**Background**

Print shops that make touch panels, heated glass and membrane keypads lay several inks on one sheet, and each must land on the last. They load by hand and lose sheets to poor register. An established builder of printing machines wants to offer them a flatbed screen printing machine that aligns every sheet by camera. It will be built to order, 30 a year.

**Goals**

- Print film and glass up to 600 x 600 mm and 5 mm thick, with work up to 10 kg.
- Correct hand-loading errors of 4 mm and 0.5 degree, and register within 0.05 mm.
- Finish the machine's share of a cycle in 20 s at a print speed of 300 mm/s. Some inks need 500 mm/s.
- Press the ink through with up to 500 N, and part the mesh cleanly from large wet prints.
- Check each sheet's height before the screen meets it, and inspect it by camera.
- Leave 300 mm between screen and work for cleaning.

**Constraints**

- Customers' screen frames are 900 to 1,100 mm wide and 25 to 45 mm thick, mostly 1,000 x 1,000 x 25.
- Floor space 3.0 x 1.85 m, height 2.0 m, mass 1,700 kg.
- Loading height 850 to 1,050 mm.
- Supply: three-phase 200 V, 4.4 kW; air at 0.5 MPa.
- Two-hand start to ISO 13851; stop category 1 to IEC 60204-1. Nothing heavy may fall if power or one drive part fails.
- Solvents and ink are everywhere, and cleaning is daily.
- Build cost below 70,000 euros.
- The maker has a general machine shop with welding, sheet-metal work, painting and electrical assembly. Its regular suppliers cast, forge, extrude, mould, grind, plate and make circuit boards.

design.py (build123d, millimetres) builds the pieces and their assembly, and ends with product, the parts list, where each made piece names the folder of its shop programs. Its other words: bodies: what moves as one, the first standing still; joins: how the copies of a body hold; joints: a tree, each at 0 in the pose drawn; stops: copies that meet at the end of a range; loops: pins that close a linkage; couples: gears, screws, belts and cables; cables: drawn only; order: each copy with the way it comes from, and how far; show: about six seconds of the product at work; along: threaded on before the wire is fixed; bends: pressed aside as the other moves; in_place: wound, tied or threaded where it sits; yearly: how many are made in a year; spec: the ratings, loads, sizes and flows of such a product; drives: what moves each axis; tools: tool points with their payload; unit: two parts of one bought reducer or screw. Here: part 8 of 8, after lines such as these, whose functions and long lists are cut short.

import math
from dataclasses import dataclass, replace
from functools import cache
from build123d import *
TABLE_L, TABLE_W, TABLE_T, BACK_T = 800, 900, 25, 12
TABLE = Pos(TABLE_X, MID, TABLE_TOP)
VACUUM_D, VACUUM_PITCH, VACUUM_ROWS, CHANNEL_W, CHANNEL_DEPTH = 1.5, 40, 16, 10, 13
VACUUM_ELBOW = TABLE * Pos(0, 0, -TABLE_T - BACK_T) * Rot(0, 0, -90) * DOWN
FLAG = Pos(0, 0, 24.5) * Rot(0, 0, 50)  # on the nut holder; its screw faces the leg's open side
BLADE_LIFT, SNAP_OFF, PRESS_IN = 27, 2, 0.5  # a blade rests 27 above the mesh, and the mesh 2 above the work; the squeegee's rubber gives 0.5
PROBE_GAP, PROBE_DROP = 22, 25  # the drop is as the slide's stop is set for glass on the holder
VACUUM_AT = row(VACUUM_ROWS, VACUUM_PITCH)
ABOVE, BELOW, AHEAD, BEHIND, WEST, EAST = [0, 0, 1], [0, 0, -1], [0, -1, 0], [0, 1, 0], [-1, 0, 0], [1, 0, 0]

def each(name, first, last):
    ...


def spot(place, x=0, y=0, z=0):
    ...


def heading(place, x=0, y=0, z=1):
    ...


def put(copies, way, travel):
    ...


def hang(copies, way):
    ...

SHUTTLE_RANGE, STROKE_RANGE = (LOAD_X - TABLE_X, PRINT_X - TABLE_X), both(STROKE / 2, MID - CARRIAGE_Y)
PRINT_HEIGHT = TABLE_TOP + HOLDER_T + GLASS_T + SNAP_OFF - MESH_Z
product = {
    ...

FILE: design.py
    # Paint follows each weldment, before anything is screwed to it. Open belts are threaded before their clamps are tightened.
    "order": [
        {"group": "print frame", "steps": [
            {"put": ["Print runner-1"]},
            put([*each("Cross tube", 1, 2)], BEHIND, 40),
            put(["End sill-1"], BEHIND, 40),
            put(["Print runner-2"], BEHIND, 40),
            put(["Joint leg-1"], AHEAD, 40),
            put(["Joint leg-2"], BEHIND, 40),
            put(["Leg-1"], AHEAD, 40),
            put(["Leg-2"], BEHIND, 40),
            put([*each("Middle foot", 1, 2)], BELOW, 40),
            put([*each("Corner foot", 1, 2)], BELOW, 40),
            put(["Gusset-1", "Gusset-3"], EAST, 40),
            put(["Gusset-2", *each("Gusset", 4, 5), "Gusset-7"], WEST, 40),
            put(["Gusset-6"], BEHIND, 40),
            put(["Gusset-8"], AHEAD, 40),
            put([*each("Screw shelf", 1, 2)], EAST, 80),
            put([*each("Screw shelf", 3, 4)], WEST, 80),
            put([*each("Leg closer", 1, 2)], EAST, 80),
            put([*each("Leg closer", 3, 4)], WEST, 80),
            put([*each("Leg plate", 1, 4)], EAST, 20),
            put([*each("Leg plate", 5, 8)], WEST, 20),
            put([*each("Bottom strip", 1, 2)], BELOW, 60),
            put(["Print sill-1"], AHEAD, 70),
            put(["Print sill-2"], BEHIND, 70),
            put([*each("Print girder", 1, 2)], ABOVE, 130),
            put([*each("Cross tube", 3, 5)], ABOVE, 70),
            put(["End tube-1"], ABOVE, 70),
            put([*each("Print edge tube", 1, 2)], ABOVE, 70),
            put(["Motor hanger-1"], BELOW, 40),
            put([*each("Leg cap", 1, 4)], ABOVE, 40),
            put(["Front print bed-1"], ABOVE, 40),
            put(["Rear print bed-1"], ABOVE, 40),
            {"put": ["Earth stud-1"], "path": [[0, 0, -15], [0, -200, 0]]},
            {"put": ["Earth stud-2"], "path": [[0, 0, -15], [0, 200, 0]]},
            put(["Earth stud-3"], BELOW, 10),
        ]},
        {"put": ["@print frame"]},

        {"group": "loading frame", "steps": [
            {"put": ["Loading runner-1"]},
            put([*each("Cross tube", 6, 7)], BEHIND, 40),
            put(["End sill-2"], BEHIND, 40),
            put(["Loading runner-2"], BEHIND, 40),
            put(["Leg-3"], AHEAD, 40),
            put(["Leg-4"], BEHIND, 40),
            put([*each("Corner foot", 3, 4)], BELOW, 40),
            put(["Gusset-9", "Gusset-11"], EAST, 40),
            put(["Gusset-10"], BEHIND, 40),
            put(["Gusset-12"], AHEAD, 40),
            put([*each("Leg plate", 9, 12)], EAST, 20),
            put([*each("Loading sill", 1, 2)], EAST, 40),
            put(["Front girder-1"], ABOVE, 130),
            put(["Rear girder-1"], ABOVE, 130),
            put(["Cross tube-8"], ABOVE, 70),
            put(["End tube-2"], ABOVE, 70),
            put(["Chain trough-1"], ABOVE, 120),
            put([*each("Trough end", 1, 2)], ABOVE, 120),
            put(["Front deck tube-1", "Rear deck tube-1"], ABOVE, 70),
            put(["Front edge tube-1"], ABOVE, 70),
            put(["Rear edge tube-1"], ABOVE, 70),
            put([*each("Joint plate", 1, 2)], EAST, 40),
            put(["Front loading bed-1"], ABOVE, 40),
            put(["Rear loading bed-1"], ABOVE, 40),
            {"put": ["Earth stud-4"], "path": [[0, 0, -15], [0, -200, 0]]},
            {"put": ["Earth stud-5"], "path": [[0, 0, -15], [0, 200, 0]]},
            put([*each("Earth stud", 6, 7)], BELOW, 10),
        ]},
        put(["@loading frame"], WEST, 60),
        put([*each("Earth nut", 1, 7)], BELOW, 12),
        put([*each("Joint bolt", 1, 8)], WEST, 37),
        {"put": [*each("Joint nut", 1, 4)], "path": [[90, 0, 0], [0, -200, 0]]},
        {"put": [*each("Joint nut", 5, 8)], "path": [[90, 0, 0], [0, 200, 0]]},
        put([*each("Joint pin", 1, 4)], WEST, 20),
        {"put": ["Levelling nut-1", "Levelling nut-3", *each("Levelling nut", 5, 6)], "path": [[0, 0, 12], [0, 260, 0]]},
        {"put": ["Levelling nut-2", "Levelling nut-4", *each("Levelling nut", 7, 8)], "path": [[0, 0, 12], [0, -260, 0]]},
        {"put": ["Levelling bolt-1", "Levelling bolt-3", *each("Levelling bolt", 5, 6)], "path": [[0, 0, 38], [0, 260, 0]]},
        {"put": ["Levelling bolt-2", "Levelling bolt-4", *each("Levelling bolt", 7, 8)], "path": [[0, 0, 38], [0, -260, 0]]},
        put([*each("Corner pad", 1, 4)], BELOW, 10),
        put([*each("Middle pad", 1, 2)], BELOW, 10),
        put(["Loading floor-1"], WEST, 1100),
        put(["Print floor-1"], EAST, 1600),
        put([*each("Button screw M5x12", 1, 4)], ABOVE, 14),
        put([*each("Button screw M5x12", 5, 8)], ABOVE, 14),
        {"group": "mounting plate", "steps": [
            {"put": ["Mounting plate-1"]},
            put(["Earth stud-8"], AHEAD, 10),
            put(["Earth nut-8"], AHEAD, 12),
            put([*each("Large driver", 1, 3)], AHEAD, 40),
            put([*each("Small driver", 1, 4)], AHEAD, 40),
            put(["Controller-1"], AHEAD, 40),
            put(["Power supply-1"], AHEAD, 40),
            put(["Main breaker-1"], AHEAD, 40),
            put(["Mains filter-1"], AHEAD, 40),
            put([*each("Contactor", 1, 2)], AHEAD, 40),
            put(["Safety relay-1"], AHEAD, 40),
            put(["Branch protectors-1"], AHEAD, 40),
            put(["Terminal strip-1"], AHEAD, 40),
            put(["Valve manifold-1"], AHEAD, 40),
            put(["Air unit-1"], AHEAD, 40),
            put([*each("Device screw", 1, 36)], AHEAD, 8),
        ]},
        {"put": ["@mounting plate"], "path": [[0, -40, 0], [-1050, 0, 0]]},
        put([*each("Button screw M6x12", 1, 6)], AHEAD, 14),
        {"put": ["Blower-1"], "path": [[0, 0, 5], [-900, 0, 0]]},
        {"put": ["Computer-1"], "path": [[0, 0, 5], [-400, 0, 0]]},
        {"put": [*each("Floor unit screw", 1, 2)], "path": [[0, 0, 12], [-200, 0, 0]]},
        {"put": [*each("Floor unit screw", 3, 4)], "path": [[0, 0, 170], [-450, 0, 0]]},
        put([*each("Floor unit screw", 5, 8)], ABOVE, 12),
        {"put": ["Vacuum valve-1"], "path": [[0, 0, 5], [-900, 0, 0]]},
        put([*each("Floor unit screw", 9, 10)], ABOVE, 12),
        {"put": ["Filter fan-1"], "path": [[0, 0, 5], [-500, 0, 0]]},
        put([*each("Fan screw", 1, 4)], ABOVE, 47),
        put([*each("Gland", 1, 2)], BELOW, 40),
        put([*each("Gland nut", 1, 2)], ABOVE, 12),
        {"group": "lift drive", "steps": [
            {"put": ["Motor stand-1"]},
            put(["Lift motor-1", "Lift motor shaft-1"], ABOVE, 90),
            put([*each("Cap screw M6x16", 1, 4)], BELOW, 18),
            put(["Motor pulley-1"], BELOW, 65),
            put(["Motor pulley-2"], BELOW, 40),
            put([*each("Pulley screw", 1, 2)], EAST, 7),
        ]},
        {"put": ["@lift drive"], "path": [[0, 0, 5], [900, 0, 0]]},
        put([*each("Stand screw", 1, 4)], ABOVE, 14),
        {"put": [*each("Tensioner", 1, 2), *each("Tension roller", 1, 2)], "path": [[0, 0, 70], [0, -700, 0]]},
        {"put": [*each("Tensioner", 3, 4), *each("Tension roller", 3, 4)], "path": [[0, 0, 70], [0, 700, 0]]},
        put([*each("Cap screw M6x16", 5, 12)], ABOVE, 18),
        {"put": [*each("Lift support", 1, 2), *each("Lift support ring", 1, 2)], "path": [[0, 0, 14], [70, 0, 0]]},
        {"put": [*each("Lift support", 3, 4), *each("Lift support ring", 3, 4)], "path": [[0, 0, 14], [-70, 0, 0]]},
        {"put": [*each("Cap screw M4x25", 1, 4)], "path": [[0, 0, 27], [90, 0, 0], [0, -200, 0]]},
        {"put": [*each("Cap screw M4x25", 5, 8)], "path": [[0, 0, 27], [90, 0, 0], [0, 200, 0]]},
        {"put": [*each("Cap screw M4x25", 9, 12)], "path": [[0, 0, 27], [-90, 0, 0], [0, -200, 0]]},
        {"put": [*each("Cap screw M4x25", 13, 16)], "path": [[0, 0, 27], [-90, 0, 0], [0, 200, 0]]},
        {"put": ["Limit sensor-1"], "path": [[0, 0, 2], [90, 0, 0], [0, -200, 0]]},
        {"put": [*each("Button screw M4x10", 1, 2)], "path": [[0, 0, 70], [90, 0, 0], [0, -200, 0]]},
        {"put": ["Stroke sensor-3"], "path": [[0, 0, -70], [90, 0, 0], [0, -200, 0]]},
        {"put": [*each("Button screw M4x10", 20, 21)], "path": [[0, 0, -130], [90, 0, 0], [0, -200, 0]]},
        {"group": "lift screw 1", "steps": [
            {"put": ["Lift screw-1", "Lift nut-1"]},
            put(["Nut holder-1"], ABOVE, 400),
            put([*each("Cap screw M5x20", 1, 4)], BELOW, 22),
        ]},
        put(["@lift screw 1"], ABOVE, 600),
        {"put": ["Lift flag-1"], "path": [[0, 10, 0], [110, 0, 0], [0, -200, 0]]},
        put(["Cap screw M4x20-13"], heading(FLAG, 1, 0, 0), 22),
        {"group": "lift screw 2", "steps": [
            {"put": ["Lift screw-2", "Lift nut-2"]},
            put(["Nut holder-2"], ABOVE, 400),
            put([*each("Cap screw M5x20", 5, 8)], BELOW, 22),
        ]},
        put(["@lift screw 2"], ABOVE, 600),
        {"group": "lift screw 3", "steps": [
            {"put": ["Lift screw-3", "Lift nut-3"]},
            put(["Nut holder-3"], ABOVE, 400),
            put([*each("Cap screw M5x20", 9, 12)], BELOW, 22),
        ]},
        put(["@lift screw 3"], ABOVE, 600),
        {"group": "lift screw 4", "steps": [
            {"put": ["Lift screw-4", "Lift nut-4"]},
            put(["Nut holder-4"], ABOVE, 400),
            put([*each("Cap screw M5x20", 13, 16)], BELOW, 22),
        ]},
        put(["@lift screw 4"], ABOVE, 600),
        {"put": ["Lift lock nut-1"], "path": [[0, 0, -102], [90, 0, 0], [0, -200, 0]]},
        {"put": ["Lift lock nut-2"], "path": [[0, 0, -102], [90, 0, 0], [0, 200, 0]]},
        {"put": ["Lift lock nut-3"], "path": [[0, 0, -102], [-90, 0, 0], [0, -200, 0]]},
        {"put": ["Lift lock nut-4"], "path": [[0, 0, -102], [-90, 0, 0], [0, 200, 0]]},
        {"put": ["Small key-1"], "path": [[90, 0, 0], [0, -200, 0]]},
        {"put": ["Small key-2"], "path": [[90, 0, 0], [0, 200, 0]]},
        {"put": ["Small key-3"], "path": [[-90, 0, 0], [0, -200, 0]]},
        {"put": ["Small key-4"], "path": [[-90, 0, 0], [0, 200, 0]]},
        {"put": ["Screw pulley-1"], "path": [[0, 0, -70], [90, 0, 0], [0, -200, 0]]},
        {"put": ["Screw pulley-2"], "path": [[0, 0, -94], [90, 0, 0], [0, 200, 0]]},
        {"put": ["Screw pulley-3"], "path": [[0, 0, -70], [-90, 0, 0], [0, -200, 0]]},
        {"put": ["Screw pulley-4"], "path": [[0, 0, -94], [-90, 0, 0], [0, 200, 0]]},
        {"put": ["Pulley screw-3"], "path": [[90, 0, 0], [0, -200, 0]]},
        {"put": ["Pulley screw-4"], "path": [[90, 0, 0], [0, 200, 0]]},
        {"put": ["Pulley screw-5"], "path": [[-90, 0, 0], [0, -200, 0]]},
        {"put": ["Pulley screw-6"], "path": [[-90, 0, 0], [0, 200, 0]]},
        {"put": [*each("Brake spacer", 1, 2)], "path": [[0, 0, -10], [90, 0, 0], [0, -200, 0]]},
        {"put": [*each("Brake spacer", 3, 4)], "path": [[0, 0, -10], [-90, 0, 0], [0, 200, 0]]},
        {"put": ["Lift belt-1"], "in_place": "wound"},
        {"put": ["Lift belt-2"], "in_place": "wound"},
        {"group": "screw brake 1", "steps": [
            {"put": ["Brake plate-1"]},
            put(["Screw brake-1", "Brake hub-1"], BELOW, 20),
            put([*each("Brake screw", 1, 3)], BELOW, 32),
        ]},
        {"put": ["@screw brake 1"], "path": [[0, 0, -32], [90, 0, 0], [0, -200, 0]]},
        {"put": [*each("Cap screw M6x16", 13, 14)], "path": [[0, 0, -50], [90, 0, 0], [0, -200, 0]]},
        {"group": "screw brake 2", "steps": [
            {"put": ["Brake plate-2"]},
            put(["Screw brake-2", "Brake hub-2"], BELOW, 20),
            put([*each("Brake screw", 4, 6)], BELOW, 32),
        ]},
        {"put": ["@screw brake 2"], "path": [[0, 0, -32], [-90, 0, 0], [0, 200, 0]]},
        {"put": [*each("Cap screw M6x16", 15, 16)], "path": [[0, 0, -50], [-90, 0, 0], [0, 200, 0]]},
        put(["Geared servo-1", "Geared servo shaft-1"], BEHIND, 60),
        put([*each("Large washer", 1, 4)], AHEAD, 10),
        put([*each("Cap screw M6x20", 1, 4)], AHEAD, 22),
        put(["Large pulley-1"], AHEAD, 45),
        put(["Pulley screw-7"], EAST, 7),
        {"group": "loading deck", "steps": [
            {"put": ["Loading deck-1"]},
            put([*each("Clinch nut M4", 1, 2)], BELOW, 4),
        ]},
        put(["@loading deck"], ABOVE, 60),
        {"group": "print deck", "steps": [
            {"put": ["Print deck-1"]},
            put([*each("Clinch nut M4", 3, 6)], BELOW, 4),
        ]},
        put(["@print deck"], ABOVE, 60),
        put(["Front deck-1"], ABOVE, 40),
        put(["Rear deck-1"], ABOVE, 40),
        {"group": "front strip", "steps": [
            {"put": ["Front strip-1"]},
            put([*each("Clinch nut M4", 7, 8)], BELOW, 4),
        ]},
        put(["@front strip"], ABOVE, 60),
        put(["Rear strip-1"], ABOVE, 40),
        put([*each("Button screw M5x10", 1, 4)], ABOVE, 12),
        put([*each("Button screw M5x10", 5, 10)], ABOVE, 12),
        put([*each("Button screw M5x10", 11, 16)], ABOVE, 12),
        put([*each("Shuttle rail", 1, 2)], ABOVE, 40),
        put([*each("Rail screw", 1, 38)], ABOVE, 36),
        put([*each("Shuttle block", 1, 2)], WEST, 700),
        put([*each("Shuttle block", 3, 4)], EAST, 1000),
        put([*each("Pulley block", 1, 2)], ABOVE, 40),
        put([*each("Washer M8", 1, 4)], ABOVE, 10),
        put([*each("Pulley block bolt", 1, 4)], ABOVE, 102),
        put([*each("Stop block", 1, 2)], ABOVE, 40),
        put([*each("Stop block bolt", 1, 4)], ABOVE, 32),
        put(["Magnet plate-1"], WEST, 40),
        put([*each("Cap screw M5x20", 17, 18)], WEST, 22),
        put(["End magnet-1"], WEST, 40),
        put(["Cap screw M6x20-5"], EAST, 22),
        {"group": "buffer 1", "steps": [
            {"put": ["Shock absorber-1"]},
            put(["Buffer nut-3"], EAST, 80),
            put(["Buffer nut-5"], EAST, 45),
            put(["Stop collar-1"], EAST, 35),
        ]},
        {"put": ["@buffer 1"], "path": [[100, 0, 0], [0, 0, 100]]},
        {"group": "buffer 2", "steps": [
            {"put": ["Shock absorber-2"]},
            put(["Buffer nut-4"], WEST, 80),
            put(["Buffer nut-6"], WEST, 45),
            put(["Stop collar-2"], WEST, 35),
        ]},
        {"put": ["@buffer 2"], "path": [[-100, 0, 0], [0, 0, 100]]},
        put(["Buffer nut-1"], WEST, 30),
        put(["Buffer nut-2"], EAST, 30),
        put([*each("Cartridge", 1, 2), *each("Cartridge ring", 1, 2)], AHEAD, 50),
        put([*each("Cartridge screw", 1, 8)], AHEAD, 18),
        put(["Idler axle-1"], AHEAD, 100),
        put(["Drive axle-1"], AHEAD, 145),
        put([*each("Large key", 1, 3)], ABOVE, 10),
        put([*each("Large pulley", 2, 3)], BEHIND, 90),
        put(["Large pulley-4"], BEHIND, 45),
        put([*each("Pulley screw", 8, 10)], ABOVE, 7),
        {"put": ["Motor belt-1"], "in_place": "wound"},
        put(["Beam sensor-1", *each("Limit sensor", 2, 3)], ABOVE, 40),
        put([*each("Button screw M4x10", 3, 8)], ABOVE, 12),
        put([*each("Small grommet", 1, 7)], ABOVE, 8),
        put([*each("Large grommet", 1, 4)], ABOVE, 8),
        put(["Cable chain-1"], ABOVE, 120),
        put([*each("Button screw M5x12", 9, 10)], ABOVE, 14),
        {"put": [*each("Chain nut", 1, 2)], "path": [[0, 0, -130], [0, -600, 0]]},
        {"group": "shuttle plate", "steps": [
            {"put": ["Shuttle plate-1"]},
            put(["Chain bracket-1"], BELOW, 20),
            put([*each("Button screw M5x12", 11, 12)], BELOW, 14),
            put(["Belt block-1"], BELOW, 40),
            put(["Wide tooth plate-1"], BELOW, 10),
            put(["Belt plate-1"], BELOW, 10),
            put([*each("Belt clamp screw", 1, 4)], ABOVE, 57),
        ]},
        put(["@shuttle plate"], ABOVE, 100),
        put([*each("Cap screw M6x16", 17, 32)], ABOVE, 25),
        {"put": ["Shuttle belt-1"], "in_place": "threaded"},
        {"group": "pulley guard", "steps": [
            {"put": ["Pulley guard-1"]},
            put(["Guard end-1"], WEST, 40),
            put(["Guard end-2"], EAST, 40),
        ]},
        put(["@pulley guard"], ABOVE, 120),
        put([*each("Button screw M4x10", 9, 10)], ABOVE, 12),
        put([*each("Lower rail", 1, 4), *each("Lower block", 1, 4)], ABOVE, 40),
        put([*each("Stage rail screw", 1, 8)], ABOVE, 15.5),
        put([*each("Saddle", 1, 4)], ABOVE, 40),
        put([*each("Saddle screw", 1, 16)], ABOVE, 13.5),
        put([*each("Upper rail", 1, 4), *each("Upper block", 1, 4)], ABOVE, 40),
        put([*each("Stage rail screw", 9, 16)], ABOVE, 15.5),
        put([*each("Pivot", 1, 4)], ABOVE, 40),
        put([*each("Pivot screw", 1, 16)], ABOVE, 12),
        put(["Stage screw-1", "Stage nut-1"], BEHIND, 40),
        put(["Stage screw-2", "Stage nut-2"], AHEAD, 40),
        put(["Stage screw-3", "Stage nut-3"], WEST, 40),
        put([*each("Stage nut screw", 1, 2)], BEHIND, 14),
        put([*each("Stage nut screw", 3, 4)], AHEAD, 14),
        put([*each("Stage nut screw", 5, 6)], WEST, 14),
        {"group": "stage bearing 1", "steps": [
            {"put": ["Stage bracket-1"]},
            put(["Stage support-1", "Stage support ring-1"], AHEAD, 20),
            put([*each("Stage support screw", 1, 4)], AHEAD, 14),
        ]},
        put(["@stage bearing 1"], BEHIND, 60),
        {"group": "stage bearing 2", "steps": [
            {"put": ["Stage bracket-2"]},
            put(["Stage support-2", "Stage support ring-2"], BEHIND, 20),
            put([*each("Stage support screw", 5, 8)], BEHIND, 14),
        ]},
        put(["@stage bearing 2"], AHEAD, 60),
        {"group": "stage bearing 3", "steps": [
            {"put": ["Stage bracket-3"]},
            put(["Stage support-3", "Stage support ring-3"], EAST, 20),
            put([*each("Stage support screw", 9, 12)], EAST, 14),
        ]},
        put(["@stage bearing 3"], WEST, 60),
        put([*each("Cap screw M5x16", 1, 6)], ABOVE, 18),
        put(["Stage lock nut-1"], BEHIND, 45),
        put(["Stage lock nut-2"], AHEAD, 45),
        put(["Stage lock nut-3"], WEST, 45),
        put(["Coupling-1"], BEHIND, 40),
        put(["Coupling-2"], AHEAD, 40),
        put(["Coupling-3"], WEST, 40),
        put(["Stage servo-1", "Stage servo shaft-1"], BEHIND, 30),
        put(["Stage servo-2", "Stage servo shaft-2"], AHEAD, 30),
        put(["Stage servo-3", "Stage servo shaft-3"], WEST, 30),
        {"put": [*each("Stage servo screw", 1, 2)], "path": [[0, 96, 0], [0, 0, 70]]},
        {"put": [*each("Stage servo screw", 3, 4)], "path": [[0, -96, 0], [0, 0, 70]]},
        {"put": [*each("Stage servo screw", 5, 6)], "path": [[-96, 0, 0], [0, 0, 70]]},
        put([*each("Coupling screw", 1, 6)], ABOVE, 7),
        put(["Striker-1"], EAST, 40),
        put([*each("Striker screw", 1, 2)], EAST, 14),
        put([*each("Stage lock", 1, 4)], ABOVE, 40),
        put([*each("Cap screw M5x16", 7, 14)], ABOVE, 18),
        {"group": "lock tab 1", "steps": [
            {"put": ["Tab foot-1"]},
            put(["Lock tab-1"], BELOW, 40),
            put([*each("Tab screw", 1, 2)], BELOW, 12),
        ]},
        put(["@lock tab 1"], EAST, 25),
        {"group": "lock tab 2", "steps": [
            {"put": ["Tab foot-2"]},
            put(["Lock tab-2"], BELOW, 40),
            put([*each("Tab screw", 3, 4)], BELOW, 12),
        ]},
        put(["@lock tab 2"], EAST, 25),
        {"group": "lock tab 3", "steps": [
            {"put": ["Tab foot-3"]},
            put(["Lock tab-3"], BELOW, 40),
            put([*each("Tab screw", 5, 6)], BELOW, 12),
        ]},
        put(["@lock tab 3"], WEST, 25),
        {"group": "lock tab 4", "steps": [
            {"put": ["Tab foot-4"]},
            put(["Lock tab-4"], BELOW, 40),
            put([*each("Tab screw", 7, 8)], BELOW, 12),
        ]},
        put(["@lock tab 4"], WEST, 25),
        put(["Vacuum switch-1"], ABOVE, 40),
        put([*each("Button screw M4x10", 11, 12)], ABOVE, 12),
        {"put": ["Apron-1"], "path": [[0, -6, 0], [0, 0, 100]]},
        put([*each("Button screw M4x10", 13, 15)], AHEAD, 12),
        {"group": "table back", "steps": [
            {"put": ["Table back-1"]},
            put([*each("Pivot bearing", 1, 4), *each("Pivot bearing ring", 1, 4)], BELOW, 10),
            put(["Vacuum elbow-1"], BELOW, 40),
        ]},
        put(["@table back"], ABOVE, 60),
        put([*each("Cap screw M5x16", 15, 22)], ABOVE, 24),
        put([*each("Pivot washer", 1, 4)], ABOVE, 40),
        put([*each("Button screw M5x10", 17, 20)], ABOVE, 12),
        put(["Table top-1"], ABOVE, 40),
        put([*each("Cap screw M6x25", 1, 8)], ABOVE, 37),
        put(["Work holder-1"], ABOVE, 40),
        put([*each("Work holder screw", 1, 4)], ABOVE, 20),
        put([*each("Masking film", 1, 2)], ABOVE, 40),
        put([*each("Register pin", 1, 3)], ABOVE, 40),
        put(["Glass sheet-1"], ABOVE, 40),
        {"group": "sleeve 1", "steps": [
            {"put": ["Sleeve-1"]},
            put(["Ball bushing-1"], BELOW, 155),
        ]},
        put(["@sleeve 1"], ABOVE, 60),
        {"group": "sleeve 2", "steps": [
            {"put": ["Sleeve-2"]},
            put(["Ball bushing-2"], BELOW, 155),
        ]},
        put(["@sleeve 2"], ABOVE, 60),
        {"group": "sleeve 3", "steps": [
            {"put": ["Sleeve-3"]},
            put(["Ball bushing-3"], BELOW, 155),
        ]},
        put(["@sleeve 3"], ABOVE, 60),
        {"group": "sleeve 4", "steps": [
            {"put": ["Sleeve-4"]},
            put(["Ball bushing-4"], BELOW, 155),
        ]},
        put(["@sleeve 4"], ABOVE, 60),
        put([*each("Sleeve screw", 1, 16)], ABOVE, 27),
        put([*each("Post", 1, 4)], ABOVE, 520),
        {"put": ["Holder set screw-1"], "path": [[90, 0, 0], [0, -200, 0]]},
        {"put": ["Holder set screw-2"], "path": [[90, 0, 0], [0, 200, 0]]},
        {"put": ["Holder set screw-3"], "path": [[-90, 0, 0], [0, -200, 0]]},
        {"put": ["Holder set screw-4"], "path": [[-90, 0, 0], [0, 200, 0]]},
        put([*each("Post block", 1, 4)], ABOVE, 55),
        put([*each("Post set screw", 1, 2)], WEST, 27),
        put([*each("Post set screw", 3, 4)], EAST, 27),
        put(["Hinge lug-1", "Rest lug-1"], EAST, 40),
        put(["Hinge lug-2", "Rest lug-2"], WEST, 40),
        put([*each("Cap screw M6x16", 33, 36), *each("Cap screw M6x16", 41, 42)], EAST, 24.5),
        put([*each("Cap screw M6x16", 37, 40), *each("Cap screw M6x16", 43, 44)], WEST, 24.5),
        put([*each("Rest screw", 1, 2)], BELOW, 30),
        put([*each("Stop nut", 1, 2)], BELOW, 16),
        {"group": "peel frame", "steps": [
            {"put": ["Peel bar-1"]},
            put(["Peel arm-1"], WEST, 40),
            put(["Peel arm-2"], EAST, 40),
            put([*each("Peel bar screw", 1, 2)], WEST, 37),
            put([*each("Peel bar screw", 3, 4)], EAST, 37),
            put(["Hinge bush-1"], WEST, 22),
            put(["Hinge bush-2"], EAST, 22),
            put(["Peel lug-1"], ABOVE, 40),
            put([*each("Peel lug screw", 1, 2)], BELOW, 62),
            put(["Cross stage-1", "Cross stage slide-1", "Cross stage knob-1"], ABOVE, 40),
            put(["Trim riser-1"], ABOVE, 40),
            put([*each("Trim foot screw", 1, 4)], BELOW, 32),
            put([*each("Trim stage", 1, 2), *each("Trim stage slide", 1, 2), *each("Trim stage knob", 1, 2)], ABOVE, 40),
            put([*each("Trim screw", 1, 4)], ABOVE, 20),
        ]},
        put(["@peel frame"], ABOVE, 200),
        put([*each("Hinge washer", 1, 2)], BELOW, 50),
        put(["Hinge pin-1"], EAST, 40),
        put(["Hinge pin-2"], WEST, 40),
        {"group": "frame holder", "steps": [
            {"put": [*each("Holder rail", 1, 2)]},
            put([*each("Rail clamp", 1, 4)], ABOVE, 40),
            put([*each("Cap screw M6x25", 9, 16)], ABOVE, 34),
            put(["Front bar-1"], BELOW, 80),
            put(["Rear bar-1"], BELOW, 80),
            put([*each("Rail knob", 1, 2)], AHEAD, 40),
            put([*each("Rear rail knob", 1, 2)], BEHIND, 40),
            put([*each("Stop lug", 1, 2)], BEHIND, 60),
            put([*each("Cap screw M5x16", 23, 24)], WEST, 18),
            put([*each("Cap screw M5x16", 25, 26)], EAST, 18),
            put([*each("Screen stop", 1, 2)], BEHIND, 30),
            put([*each("Stop nut", 3, 4)], BEHIND, 36),
        ]},
        {"put": ["@frame holder"], "path": [[0, 0, 22], [0, -26, 0], [0, 0, 130]]},
        put([*each("Trim pin", 1, 2)], ABOVE, 40),
        put([*each("Keeper", 1, 2)], ABOVE, 40),
        put([*each("Keeper screw", 1, 4)], ABOVE, 47),
        put([*each("Keeper knob", 1, 2)], ABOVE, 40),
        {"group": "screen", "steps": [
            {"put": ["Screen bar-1"]},
            put(["Screen bar-2"], EAST, 40),
            put(["Screen bar-3"], BEHIND, 40),
            put(["Screen bar-4"], WEST, 40),
            put(["Mesh-1"], BELOW, 40),
        ]},
        put(["@screen"], AHEAD, 1200),
        put([*each("Frame clamp", 1, 2), *each("Rear frame clamp", 1, 2)], ABOVE, 40),
        {"group": "beam 1", "steps": [
            {"put": ["Beam-1"]},
            put(["Stroke rail-1"], EAST, 100),
            put([*each("Stroke rail screw", 1, 8)], EAST, 26.5),
            put(["Stroke block-1"], AHEAD, 620),
            put([*each("Stroke sensor", 1, 2)], EAST, 110),
            put([*each("Button screw M4x10", 16, 19)], EAST, 110),
            {"group": "bumper 1", "steps": [
                {"put": ["Bumper block-1"]},
                put(["Bumper-1"], BEHIND, 12),
            ]},
            put(["@bumper 1"], EAST, 95),
            {"group": "bumper 2", "steps": [
                {"put": ["Bumper block-2"]},
                put(["Bumper-2"], AHEAD, 12),
            ]},
            put(["@bumper 2"], EAST, 95),
            put([*each("Bumper block screw", 1, 4)], EAST, 60),
            put(["Idler stud-1", "Idler pulley-1"], AHEAD, 120),
            put([*each("Cap screw M6x16", 45, 46)], EAST, 110),
        ]},
        put(["@beam 1"], ABOVE, 60),
        {"group": "beam 2", "steps": [
            {"put": ["Beam-2"]},
            put(["Stroke rail-2"], WEST, 100),
            put([*each("Stroke rail screw", 9, 16)], WEST, 26.5),
            put(["Stroke block-2"], AHEAD, 620),
            put([*each("Bumper block", 3, 4)], WEST, 95),
            put([*each("Bumper block screw", 5, 8)], WEST, 60),
            put(["Bumper-3"], AHEAD, 12),
            put(["Bumper-4"], BEHIND, 12),
            put(["Idler stud-2", "Idler pulley-2"], AHEAD, 120),
            put([*each("Cap screw M6x16", 47, 48)], WEST, 110),
        ]},
        put(["@beam 2"], ABOVE, 60),
        {"put": [*each("Beam bolt", 1, 8)], "path": [[0, 0, -82], [-200, 0, 0]]},
        {"put": [*each("Beam bolt", 9, 16)], "path": [[0, 0, -82], [200, 0, 0]]},
        {"group": "peel drive", "steps": [
            {"put": ["Tie bar-1"]},
            put(["Peel actuator-1", "Peel rod-1"], AHEAD, 40),
            put([*each("Cap screw M6x20", 6, 9)], AHEAD, 22),
        ]},
        put(["@peel drive"], BEHIND, 100),
        put([*each("Tie screw", 1, 4)], BELOW, 62),
        put(["Peel pin-1"], EAST, 40),
        {"group": "slider 1", "steps": [
            {"put": ["Slider-1"]},
            put(["Narrow tooth plate-1"], BELOW, 40),
            put(["Stroke clamp-1"], BELOW, 40),
            put([*each("Cap screw M4x25", 17, 20)], BELOW, 27),
        ]},
        put(["@slider 1"], EAST, 70),
        {"group": "slider 2", "steps": [
            {"put": ["Slider-2"]},
            put(["Narrow tooth plate-2"], BELOW, 40),
            put(["Stroke clamp-2"], BELOW, 40),
            put([*each("Cap screw M4x25", 21, 24)], BELOW, 27),
        ]},
        put(["@slider 2"], WEST, 70),
        put([*each("Slider screw", 1, 4)], EAST, 20),
        put([*each("Slider screw", 5, 8)], WEST, 20),
        {"group": "cross shaft", "steps": [
            {"put": ["Cross shaft-1"]},
            put(["Short stub-1"], WEST, 40),
            put(["Long stub-1"], EAST, 40),
            put(["Flange bearing-3", "Flange bearing ring-3"], EAST, 260),
            put(["Bearing set screw-3"], [0, 0.866, 0.5], 7),
            put(["Large key-4"], ABOVE, 10),
            put(["Motor pulley-3"], EAST, 220),
            put([*each("Large key", 5, 6)], ABOVE, 10),
            put(["Motor pulley-4"], WEST, 80),
            put(["Motor pulley-5"], EAST, 80),
            put([*each("Pulley screw", 11, 13)], ABOVE, 7),
            put(["Flange bearing-1", "Flange bearing ring-1"], WEST, 40),
            put(["Flange bearing-2", "Flange bearing ring-2"], EAST, 40),
            put(["Bearing set screw-1"], BEHIND, 7),
            put(["Bearing set screw-2"], AHEAD, 7),
        ]},
        put(["@cross shaft"], BEHIND, 110),
        {"put": [*each("Cap screw M6x16", 49, 50)], "path": [[110, 0, 0], [0, 0, 100]]},
        {"put": [*each("Cap screw M6x16", 51, 52)], "path": [[-110, 0, 0], [0, 0, 100]]},
        {"put": ["Stroke belt-1"], "in_place": "threaded"},
        {"put": ["Stroke belt-2"], "in_place": "threaded"},
        {"put": ["Beam lid-1"], "path": [[7.5, 0, 0], [0, -90, 0], [0, 0, 160]]},
        {"put": ["Beam lid-2"], "path": [[-7.5, 0, 0], [0, -90, 0], [0, 0, 160]]},
        put([*each("Button screw M4x10", 22, 35)], EAST, 12),
        put([*each("Button screw M4x10", 36, 45)], WEST, 12),
        put(["End cap-1", "End cap-4"], AHEAD, 40),
        put([*each("End cap", 2, 3)], BEHIND, 40),
        put([*each("End cap screw", 1, 3)], AHEAD, 18),
        put([*each("End cap screw", 4, 6)], BEHIND, 18),
        put([*each("End cap screw", 7, 9)], BEHIND, 18),
        put([*each("End cap screw", 10, 12)], AHEAD, 18),
        put(["Housing back-1"], ABOVE, 130),
        put([*each("Cap screw M4x20", 1, 4)], WEST, 22),
        put(["Housing floor-1"], BEHIND, 230),
        put([*each("Button screw M4x10", 46, 47)], ABOVE, 12),
        {"group": "stroke motor", "steps": [
            {"put": ["Housing face-1"]},
            put(["Geared servo-2", "Geared servo shaft-2"], WEST, 60),
            put([*each("Large washer", 5, 8)], EAST, 10),
            put([*each("Cap screw M6x20", 10, 13)], EAST, 22),
            put(["Motor pulley-6"], EAST, 45),
            put(["Pulley screw-14"], ABOVE, 7),
        ]},
        put(["@stroke motor"], ABOVE, 130),
        put([*each("Housing spacer", 1, 2)], AHEAD, 50),
        put([*each("Housing spacer", 3, 4)], BEHIND, 50),
        put([*each("Washer M8", 5, 8)], WEST, 10),
        put([*each("Housing tie", 1, 4)], WEST, 132),
        put([*each("Cap screw M6x16", 53, 54)], WEST, 18),
        {"put": ["Drive belt-1"], "in_place": "wound"},
        put(["Housing hood-1"], ABOVE, 190),
        put([*each("Hood screw", 1, 4)], AHEAD, 14),
        put([*each("Hood screw", 5, 8)], BEHIND, 14),
        {"put": ["Hood thumb screw-1"], "path": [[0, -14, 0], [-30, 0, 0], [0, 0, 140]]},
        put([*each("Knob guard", 1, 2)], AHEAD, 60),
        put([*each("Guard screw", 1, 4)], BELOW, 18),
        put(["Cheek-1"], EAST, 40),
        put(["Cheek-2"], WEST, 40),
        put([*each("Cap screw M6x20", 14, 15)], EAST, 28.5),
        put([*each("Cap screw M6x20", 16, 17)], WEST, 28.5),
        put([*each("Cheek pin", 1, 2)], EAST, 27),
        put([*each("Cheek pin", 3, 4)], WEST, 27),
        put([*each("Wing", 1, 4)], ABOVE, 160),
        {"group": "blade carriage", "steps": [
            {"group": "flood beam", "steps": [
                {"put": ["Blade bar-1"]},
                put([*each("Guide rod", 1, 2)], ABOVE, 40),
                put([*each("Large washer", 9, 10)], BELOW, 10),
                put([*each("Rod screw", 1, 2)], BELOW, 14),
                put([*each("Blade hanger", 1, 2)], BELOW, 40),
                put([*each("Hanger screw", 1, 2)], ABOVE, 52),
                put([*each("Bar knob", 1, 2)], ABOVE, 14),
                put([*each("Blade jaw", 1, 2)], BELOW, 50),
                put([*each("Blade washer", 1, 2)], WEST, 10),
                put([*each("Blade washer", 3, 4)], EAST, 10),
                put([*each("Blade screw", 1, 2)], WEST, 32),
                put([*each("Blade screw", 3, 4)], EAST, 32),
                put(["Flood bar-1"], [0, -0.259, -0.966], 50),
                put([*each("Jaw knob", 1, 2)], [0, -0.966, 0.259], 32),
            ]},
            {"put": ["@flood beam"]},
            {"group": "squeegee beam", "steps": [
                {"put": ["Blade bar-2"]},
                put([*each("Guide rod", 3, 4)], ABOVE, 40),
                put([*each("Large washer", 11, 12)], BELOW, 10),
                put([*each("Rod screw", 3, 4)], BELOW, 14),
                put([*each("Blade hanger", 3, 4)], BELOW, 40),
                put([*each("Hanger screw", 3, 4)], ABOVE, 52),
                put([*each("Blade jaw", 3, 4)], BELOW, 50),
                put([*each("Blade washer", 5, 6)], EAST, 10),
                put([*each("Blade washer", 7, 8)], WEST, 10),
                put([*each("Blade screw", 5, 6)], EAST, 32),
                put([*each("Blade screw", 7, 8)], WEST, 32),
                {"group": "squeegee blade", "steps": [
                    {"put": ["Squeegee holder-1"]},
                    put(["Squeegee-1"], [0, 0.259, -0.966], 30),
                    put(["Squeegee strip-1"], [0, -0.966, -0.259], 12),
                    put([*each("Squeegee screw", 1, 6)], [0, 0.966, 0.259], 27),
                ]},
                put(["@squeegee blade"], [0, 0.259, -0.966], 50),
                put([*each("Jaw knob", 3, 4)], [0, 0.966, 0.259], 32),
            ]},
            put(["@squeegee beam"], BEHIND, 60),
            {"group": "ledge 1", "steps": [
                {"put": ["Cylinder ledge-1"]},
                put([*each("Blade guide", 1, 2)], ABOVE, 40),
                put([*each("Cap screw M5x20", 19, 26)], ABOVE, 22),
                put(["Upright-1"], ABOVE, 40),
                put([*each("Upright screw", 1, 2)], BELOW, 32),
            ]},
            put(["@ledge 1"], ABOVE, 200),
            {"group": "ledge 2", "steps": [
                {"put": ["Cylinder ledge-2"]},
                put([*each("Blade guide", 3, 4)], ABOVE, 40),
                put([*each("Cap screw M5x20", 27, 34)], ABOVE, 22),
                put(["Upright-2"], ABOVE, 40),
                put([*each("Upright screw", 3, 4)], BELOW, 32),
            ]},
            put(["@ledge 2"], ABOVE, 200),
            put(["Tie rod-1"], ABOVE, 40),
            put(["Tie rod screw-1"], WEST, 42),
            put(["Tie rod screw-2"], EAST, 42),
            put([*each("Cylinder nut", 1, 2)], AHEAD, 70),
            put([*each("Cylinder nut", 3, 4)], BEHIND, 70),
            put([*each("Blade cylinder", 1, 4), *each("Blade rod", 1, 4), *each("Depth nut", 1, 4), *each("Depth knob", 1, 4)], ABOVE, 60),
            put([*each("Bar screw", 1, 4)], BELOW, 52),
            put(["Knob lock-1"], WEST, 20),
        ]},
        put(["@blade carriage"], ABOVE, 260),
        put([*each("Wing screw", 1, 4)], AHEAD, 27),
        put([*each("Wing screw", 5, 8)], BEHIND, 27),
        put([*each("Wing screw", 9, 12)], BEHIND, 27),
        put([*each("Wing screw", 13, 16)], AHEAD, 27),
        put(["Hose tray-1"], ABOVE, 20),
        put([*each("Button screw M4x10", 48, 49)], ABOVE, 12),
        put(["Hose arm-1"], ABOVE, 60),
        put([*each("Cap screw M5x16", 27, 28)], ABOVE, 18),
        put([*each("Hose clamp", 1, 3)], ABOVE, 20),
        put([*each("Cap screw M4x20", 5, 10)], ABOVE, 20),
        put(["Lead shelf-1"], ABOVE, 20),
        {"put": [*each("Button screw M5x10", 21, 22)], "path": [[0, 0, 90], [0, 250, 0]]},
        put(["Lead hanger-1"], BELOW, 20),
        put([*each("Button screw M6x12", 7, 8)], BELOW, 14),
        {"group": "pillar 1", "steps": [
            {"put": ["Pillar base-1"]},
            put(["Tall pillar-1"], ABOVE, 40),
            put(["Short pillar-1"], ABOVE, 40),
            put([*each("Pillar cap", 1, 2)], ABOVE, 40),
            put(["Bridge lug-1"], ABOVE, 40),
        ]},
        put(["@pillar 1"], ABOVE, 60),
        {"group": "pillar 2", "steps": [
            {"put": ["Pillar base-2"]},
            put(["Tall pillar-2"], ABOVE, 40),
            put(["Short pillar-2"], ABOVE, 40),
            put([*each("Pillar cap", 3, 4)], ABOVE, 40),
            put(["Bridge lug-2"], ABOVE, 40),
        ]},
        put(["@pillar 2"], ABOVE, 60),
        put([*each("Cap screw M6x25", 17, 24)], ABOVE, 27),
        put(["Bridge plate-1"], ABOVE, 210),
        put([*each("Bridge washer", 1, 8)], WEST, 10),
        put([*each("Bridge bolt", 1, 8)], WEST, 37),
        {"group": "gauge head", "steps": [
            {"put": ["Gauge plate-1"]},
            put([*each("Scanner", 1, 2)], WEST, 40),
            put(["Valve block-1"], WEST, 40),
            put(["Air slide-1", "Air slide rods-1"], WEST, 40),
            put([*each("Unit screw", 1, 8)], EAST, 22),
            put(["Probe arm-1"], BELOW, 40),
            put([*each("Cap screw M5x20", 35, 36)], BELOW, 22),
            put(["Probe-1"], BELOW, 40),
            put(["Laser sensor-1"], ABOVE, 40),
            put([*each("Cap screw M4x20", 11, 12)], BELOW, 22),
            {"group": "gauge hood", "steps": [
                {"put": ["Gauge hood-1"]},
                put([*each("Clinch nut M4", 9, 11)], EAST, 4),
                put([*each("Button screw M4x10", 50, 52)], WEST, 12),
            ]},
            put(["@gauge hood"], WEST, 90),
            put([*each("Gauge hood screw", 1, 2)], AHEAD, 12),
            put([*each("Gauge hood screw", 3, 4)], BEHIND, 12),
        ]},
        put(["@gauge head"], WEST, 200),
        put([*each("Gauge screw", 1, 4)], WEST, 27),
        {"group": "canopy", "steps": [
            {"put": ["Canopy foot-1"]},
            put([*each("Canopy side", 1, 2)], ABOVE, 40),
            put([*each("Batten", 1, 2)], BEHIND, 110),
            put(["Canopy floor-1"], ABOVE, 110),
            {"group": "canopy skin", "steps": [
                {"put": ["Canopy skin-1"]},
                put([*each("Clinch nut M3", 1, 4)], BEHIND, 4),
                put([*each("Clinch nut M4", 12, 14)], BELOW, 4),
            ]},
            put(["@canopy skin"], ABOVE, 650),
        ]},
        put(["@canopy"], ABOVE, 60),
        {"put": [*each("Cap screw M6x25", 25, 30)], "path": [[0, 0, 220], [0, -700, 0]]},
        {"put": [*each("Slot nut", 1, 2)], "path": [[0, 0, 8], [0, 640, 0], [0, 0, -250], [0, -750, 0]]},
        {"put": ["Canopy wall-1"], "path": [[0, -70, 0], [-820, 0, 0]]},
        {"put": [*each("Button screw M5x10", 23, 32)], "path": [[0, -80, 0], [-820, 0, 0]]},
        put([*each("Button screw M4x10", 53, 55)], ABOVE, 12),
        {"put": [*each("Button screw M4x10", 56, 59)], "path": [[0, 0, -14], [0, -600, 0]]},
        {"group": "canopy keypad", "steps": [
            {"put": ["Canopy key plate-1"]},
            put([*each("Standoff", 1, 6)], AHEAD, 14),
            {"group": "canopy board", "steps": [
                {"put": ["Canopy board-1"]},
                put([*each("Key", 1, 16)], AHEAD, 10),
            ]},
            put(["@canopy board"], BEHIND, 20),
            put([*each("Board screw", 1, 6)], BEHIND, 8),
        ]},
        put(["@canopy keypad"], AHEAD, 60),
        put([*each("Key plate screw", 1, 4)], AHEAD, 8),
        put(["Small grommet-8"], ABOVE, 8),
        put(["Monitor-1", "Monitor screen-1"], ABOVE, 40),
        put([*each("Camera rail", 1, 2), *each("Camera block", 1, 2)], BELOW, 40),
        put([*each("Camera rail screw", 1, 8)], BELOW, 45),
        put(["Camera beam-1", "Long camera beam-1"], BELOW, 40),
        put([*each("Camera beam screw", 1, 8)], BELOW, 24),
        put(["Cross rail-1", "Long cross rail-1"], BELOW, 40),
        put([*each("Camera rail screw", 9, 17)], BELOW, 18.5),
        put(["Cross block-1", "Cross clamp-1"], WEST, 190),
        put(["Long cross block-1", "Cross clamp-2"], EAST, 275),
        {"put": [*each("Clamp spacer", 1, 2)], "path": [[0, -26, 0], [0, 0, -80], [0, -200, 0]]},
        put([*each("Clamp lever", 1, 2)], BELOW, 55),
        {"group": "camera column 1", "steps": [
            {"put": ["Camera carrier-1"]},
            put(["Camera column-1"], BELOW, 40),
            put([*each("Cap screw M5x16", 29, 30)], ABOVE, 24),
        ]},
        put(["@camera column 1"], BELOW, 60),
        {"group": "camera column 2", "steps": [
            {"put": ["Camera carrier-2"]},
            put(["Camera column-2"], BELOW, 40),
            put([*each("Cap screw M5x16", 31, 32)], ABOVE, 24),
        ]},
        put(["@camera column 2"], BELOW, 60),
        put([*each("Carrier screw", 1, 8)], BELOW, 18),
        put([*each("Carrier screw", 9, 12)], BELOW, 18),
        put([*each("Camera knob", 1, 2)], BEHIND, 40),
        put([*each("Camera", 1, 2), *each("Camera lamp", 1, 2)], AHEAD, 40),
        put([*each("Camera screw", 1, 4)], WEST, 57),
        put([*each("Ring light", 1, 2)], BELOW, 40),
        put([*each("Cap screw M4x25", 25, 28)], BELOW, 45),
        {"group": "console", "steps": [
            {"put": ["Console-1"]},
            put([*each("Clinch nut M3", 5, 8)], [0, 0.139, -0.99], 4),
            put(["Console end-1"], WEST, 40),
            put(["Console end-2"], EAST, 40),
            put(["Touch panel-1", "Touch screen-1"], [0, -0.139, 0.99], 45),
            put(["Dial-1"], [0, -0.139, 0.99], 40),
            put([*each("Stud nut", 1, 6)], [0, 0.139, -0.99], 14),
            put([*each("Regulator", 1, 2)], [0, -0.139, 0.99], 52),
            put([*each("Panel nut", 1, 2)], [0, 0.139, -0.99], 45),
            put(["Start button-2"], [0, -0.139, 0.99], 45),
            put(["Panel nut-5"], [0, 0.139, -0.99], 45),
        ]},
        put(["@console"], ABOVE, 100),
        put([*each("Button screw M5x12", 13, 15)], ABOVE, 14),
        {"group": "console keypad", "steps": [
            {"put": ["Console key plate-1"]},
            put([*each("Standoff", 7, 12)], [0, -0.139, 0.99], 14),
            {"group": "console board", "steps": [
                {"put": ["Console board-1"]},
                put([*each("Key", 17, 32)], [0, -0.139, 0.99], 10),
            ]},
            put(["@console board"], [0, 0.139, -0.99], 20),
            put([*each("Board screw", 7, 12)], [0, 0.139, -0.99], 8),
            put(["Stop button-1"], [0, -0.139, 0.99], 50),
            put(["Panel nut-3"], [0, 0.139, -0.99], 45),
            put(["Start button-1"], [0, -0.139, 0.99], 45),
            put(["Panel nut-4"], [0, 0.139, -0.99], 45),
        ]},
        put(["@console keypad"], [0, -0.139, 0.99], 60),
        put([*each("Key plate screw", 5, 8)], [0, -0.139, 0.99], 8),
        {"group": "key box", "steps": [
            {"put": ["Key box-1"]},
            put([*each("Clinch nut M3", 9, 12)], [0, 0.139, -0.99], 4),
            put(["Key box base-1"], BELOW, 40),
            put(["Key box end-1"], WEST, 40),
            put(["Key box end-2"], EAST, 40),
        ]},
        put(["@key box"], ABOVE, 60),
        {"put": [*each("Button screw M6x12", 9, 10)], "path": [[0, 0, 125], [0, -250, 0]]},
        {"group": "box keypad", "steps": [
            {"put": ["Box key plate-1"]},
            put([*each("Standoff", 13, 18)], [0, -0.139, 0.99], 14),
            {"group": "box board", "steps": [
                {"put": ["Box board-1"]},
                put([*each("Key", 33, 42)], [0, -0.139, 0.99], 10),
            ]},
            put(["@box board"], [0, 0.139, -0.99], 20),
            put([*each("Board screw", 13, 18)], [0, 0.139, -0.99], 8),
        ]},
        put(["@box keypad"], [0, -0.139, 0.99], 60),
        put([*each("Key plate screw", 9, 12)], [0, -0.139, 0.99], 8),
        {"put": ["Small grommet-9"], "path": [[0, 30, 0], [0, 0, 120], [0, -250, 0]]},
        {"group": "guard arm 1", "steps": [
            {"put": ["Guard arm-1"]},
            put(["Light barrier-1"], EAST, 40),
            put([*each("Barrier screw", 1, 2)], WEST, 18),
            put([*each("Cable clip", 1, 2)], EAST, 20),
            put([*each("Button screw M4x10", 60, 61)], EAST, 14),
        ]},
        put(["@guard arm 1"], AHEAD, 150),
        {"group": "guard arm 2", "steps": [
            {"put": ["Guard arm-2"]},
            put(["Light barrier-2"], WEST, 40),
            put([*each("Barrier screw", 3, 4)], EAST, 18),
            put([*each("Cable clip", 3, 4)], WEST, 20),
            put([*each("Button screw M4x10", 62, 63)], WEST, 14),
        ]},
        put(["@guard arm 2"], AHEAD, 150),
        put([*each("Guard arm screw", 1, 2)], WEST, 22),
        put([*each("Guard arm screw", 3, 4)], EAST, 22),
        put([*each("Cover magnet", 1, 2), *each("Cover magnet", 5, 6)], AHEAD, 12),
        put([*each("Cover magnet", 3, 4), *each("Cover magnet", 7, 8)], BEHIND, 12),
        put([*each("Cover magnet", 9, 10)], WEST, 12),
        put([*each("Cover magnet", 11, 12)], EAST, 12),
        put([*each("Cover hook", 1, 2), *each("Cover hook", 5, 6)], AHEAD, 12),
        put([*each("Cover hook", 3, 4), *each("Cover hook", 7, 8)], BEHIND, 12),
        put([*each("Cover hook", 9, 10)], WEST, 12),
        put([*each("Cover hook", 11, 12)], EAST, 12),
        {"group": "main switch", "steps": [
            {"put": ["Switch plate-1"]},
            put(["Main switch-1"], AHEAD, 20),
            put(["Main switch handle-1"], BEHIND, 15),
        ]},
        put(["@main switch"], BEHIND, 80),
        put([*each("Button screw M6x12", 11, 12)], BEHIND, 14),
        {"group": "port cover", "steps": [
            {"put": ["Port cover-1"]},
            put(["Earth stud-9"], BEHIND, 10),
            put(["Earth nut-9"], BEHIND, 12),
        ]},
        hang(["@port cover"], AHEAD),
        {"group": "vent cover", "steps": [
            {"put": ["Vent cover-1"]},
            put(["Earth stud-10"], AHEAD, 10),
            put(["Earth nut-10"], AHEAD, 12),
        ]},
        hang(["@vent cover"], BEHIND),
        {"group": "print cover 1", "steps": [
            {"put": ["Print cover-1"]},
            put(["Earth stud-11"], BEHIND, 10),
            put(["Earth nut-11"], BEHIND, 12),
        ]},
        hang(["@print cover 1"], AHEAD),
        {"group": "print cover 2", "steps": [
            {"put": ["Print cover-2"]},
            put(["Earth stud-12"], AHEAD, 10),
            put(["Earth nut-12"], AHEAD, 12),
        ]},
        hang(["@print cover 2"], BEHIND),
        {"group": "end cover 1", "steps": [
            {"put": ["End cover-1"]},
            put(["Earth stud-13"], EAST, 10),
            put(["Earth nut-13"], EAST, 12),
        ]},
        hang(["@end cover 1"], WEST),
        {"group": "end cover 2", "steps": [
            {"put": ["End cover-2"]},
            put(["Earth stud-14"], WEST, 10),
            put(["Earth nut-14"], WEST, 12),
        ]},
        hang(["@end cover 2"], EAST),
        put([*each("Cover lock", 1, 2), *each("Cover lock", 5, 6)], AHEAD, 40),
        put([*each("Cover lock", 3, 4), *each("Cover lock", 7, 8)], BEHIND, 40),
        put([*each("Cover lock", 9, 10)], WEST, 40),
        put([*each("Cover lock", 11, 12)], EAST, 40),
        put([*each("Pull", 1, 2), *each("Pull", 5, 6)], AHEAD, 20),
        put([*each("Pull", 3, 4), *each("Pull", 7, 8)], BEHIND, 20),
        put([*each("Pull", 9, 10)], WEST, 20),
        put([*each("Pull", 11, 12)], EAST, 20),
        put(["Port grommet-1"], AHEAD, 10),
    ],
    "show": [
        {"move": {"shuttle": SHUTTLE_RANGE[0], "lift": 120, "stroke": STROKE_RANGE[1]}, "seconds": 1},
        {"move": {"align left": 5, "align right": 2, "align across": -3}, "seconds": 0.4},
        {"move": {"shuttle": -100}, "seconds": 0.5},
        {"move": {"probe": -PROBE_GAP}, "seconds": 0.2},
        {"move": {"probe": 0}, "seconds": 0.2},
        {"move": {"shuttle": SHUTTLE_RANGE[1], "stroke": 380}, "seconds": 1},
        {"move": {"lift": PRINT_HEIGHT}, "seconds": 0.8},
        {"move": {"squeegee": -BLADE_LIFT - SNAP_OFF}, "seconds": 0.2},
        {"move": {"stroke": -100, "peel": 12}, "seconds": 1.1},
        {"move": {"squeegee": 0, "lift": 60, "peel": 0}, "seconds": 0.6},
        {"move": {"flood bar": -BLADE_LIFT}, "seconds": 0.2},
        {"move": {"stroke": 380, "shuttle": SHUTTLE_RANGE[0]}, "seconds": 1.4},
    ],
    "spec": {
        "grams": 1500000, "volts": 200, "watts": 4400,
        "flows": [{"of": "air", "bar": 0.2, "in": spot(TABLE, VACUUM_AT[7], VACUUM_AT[7], 1 - TABLE_T + CHANNEL_DEPTH), "out": spot(VACUUM_ELBOW, 30, 0, 22), "bore": VACUUM_D}],
    },
}
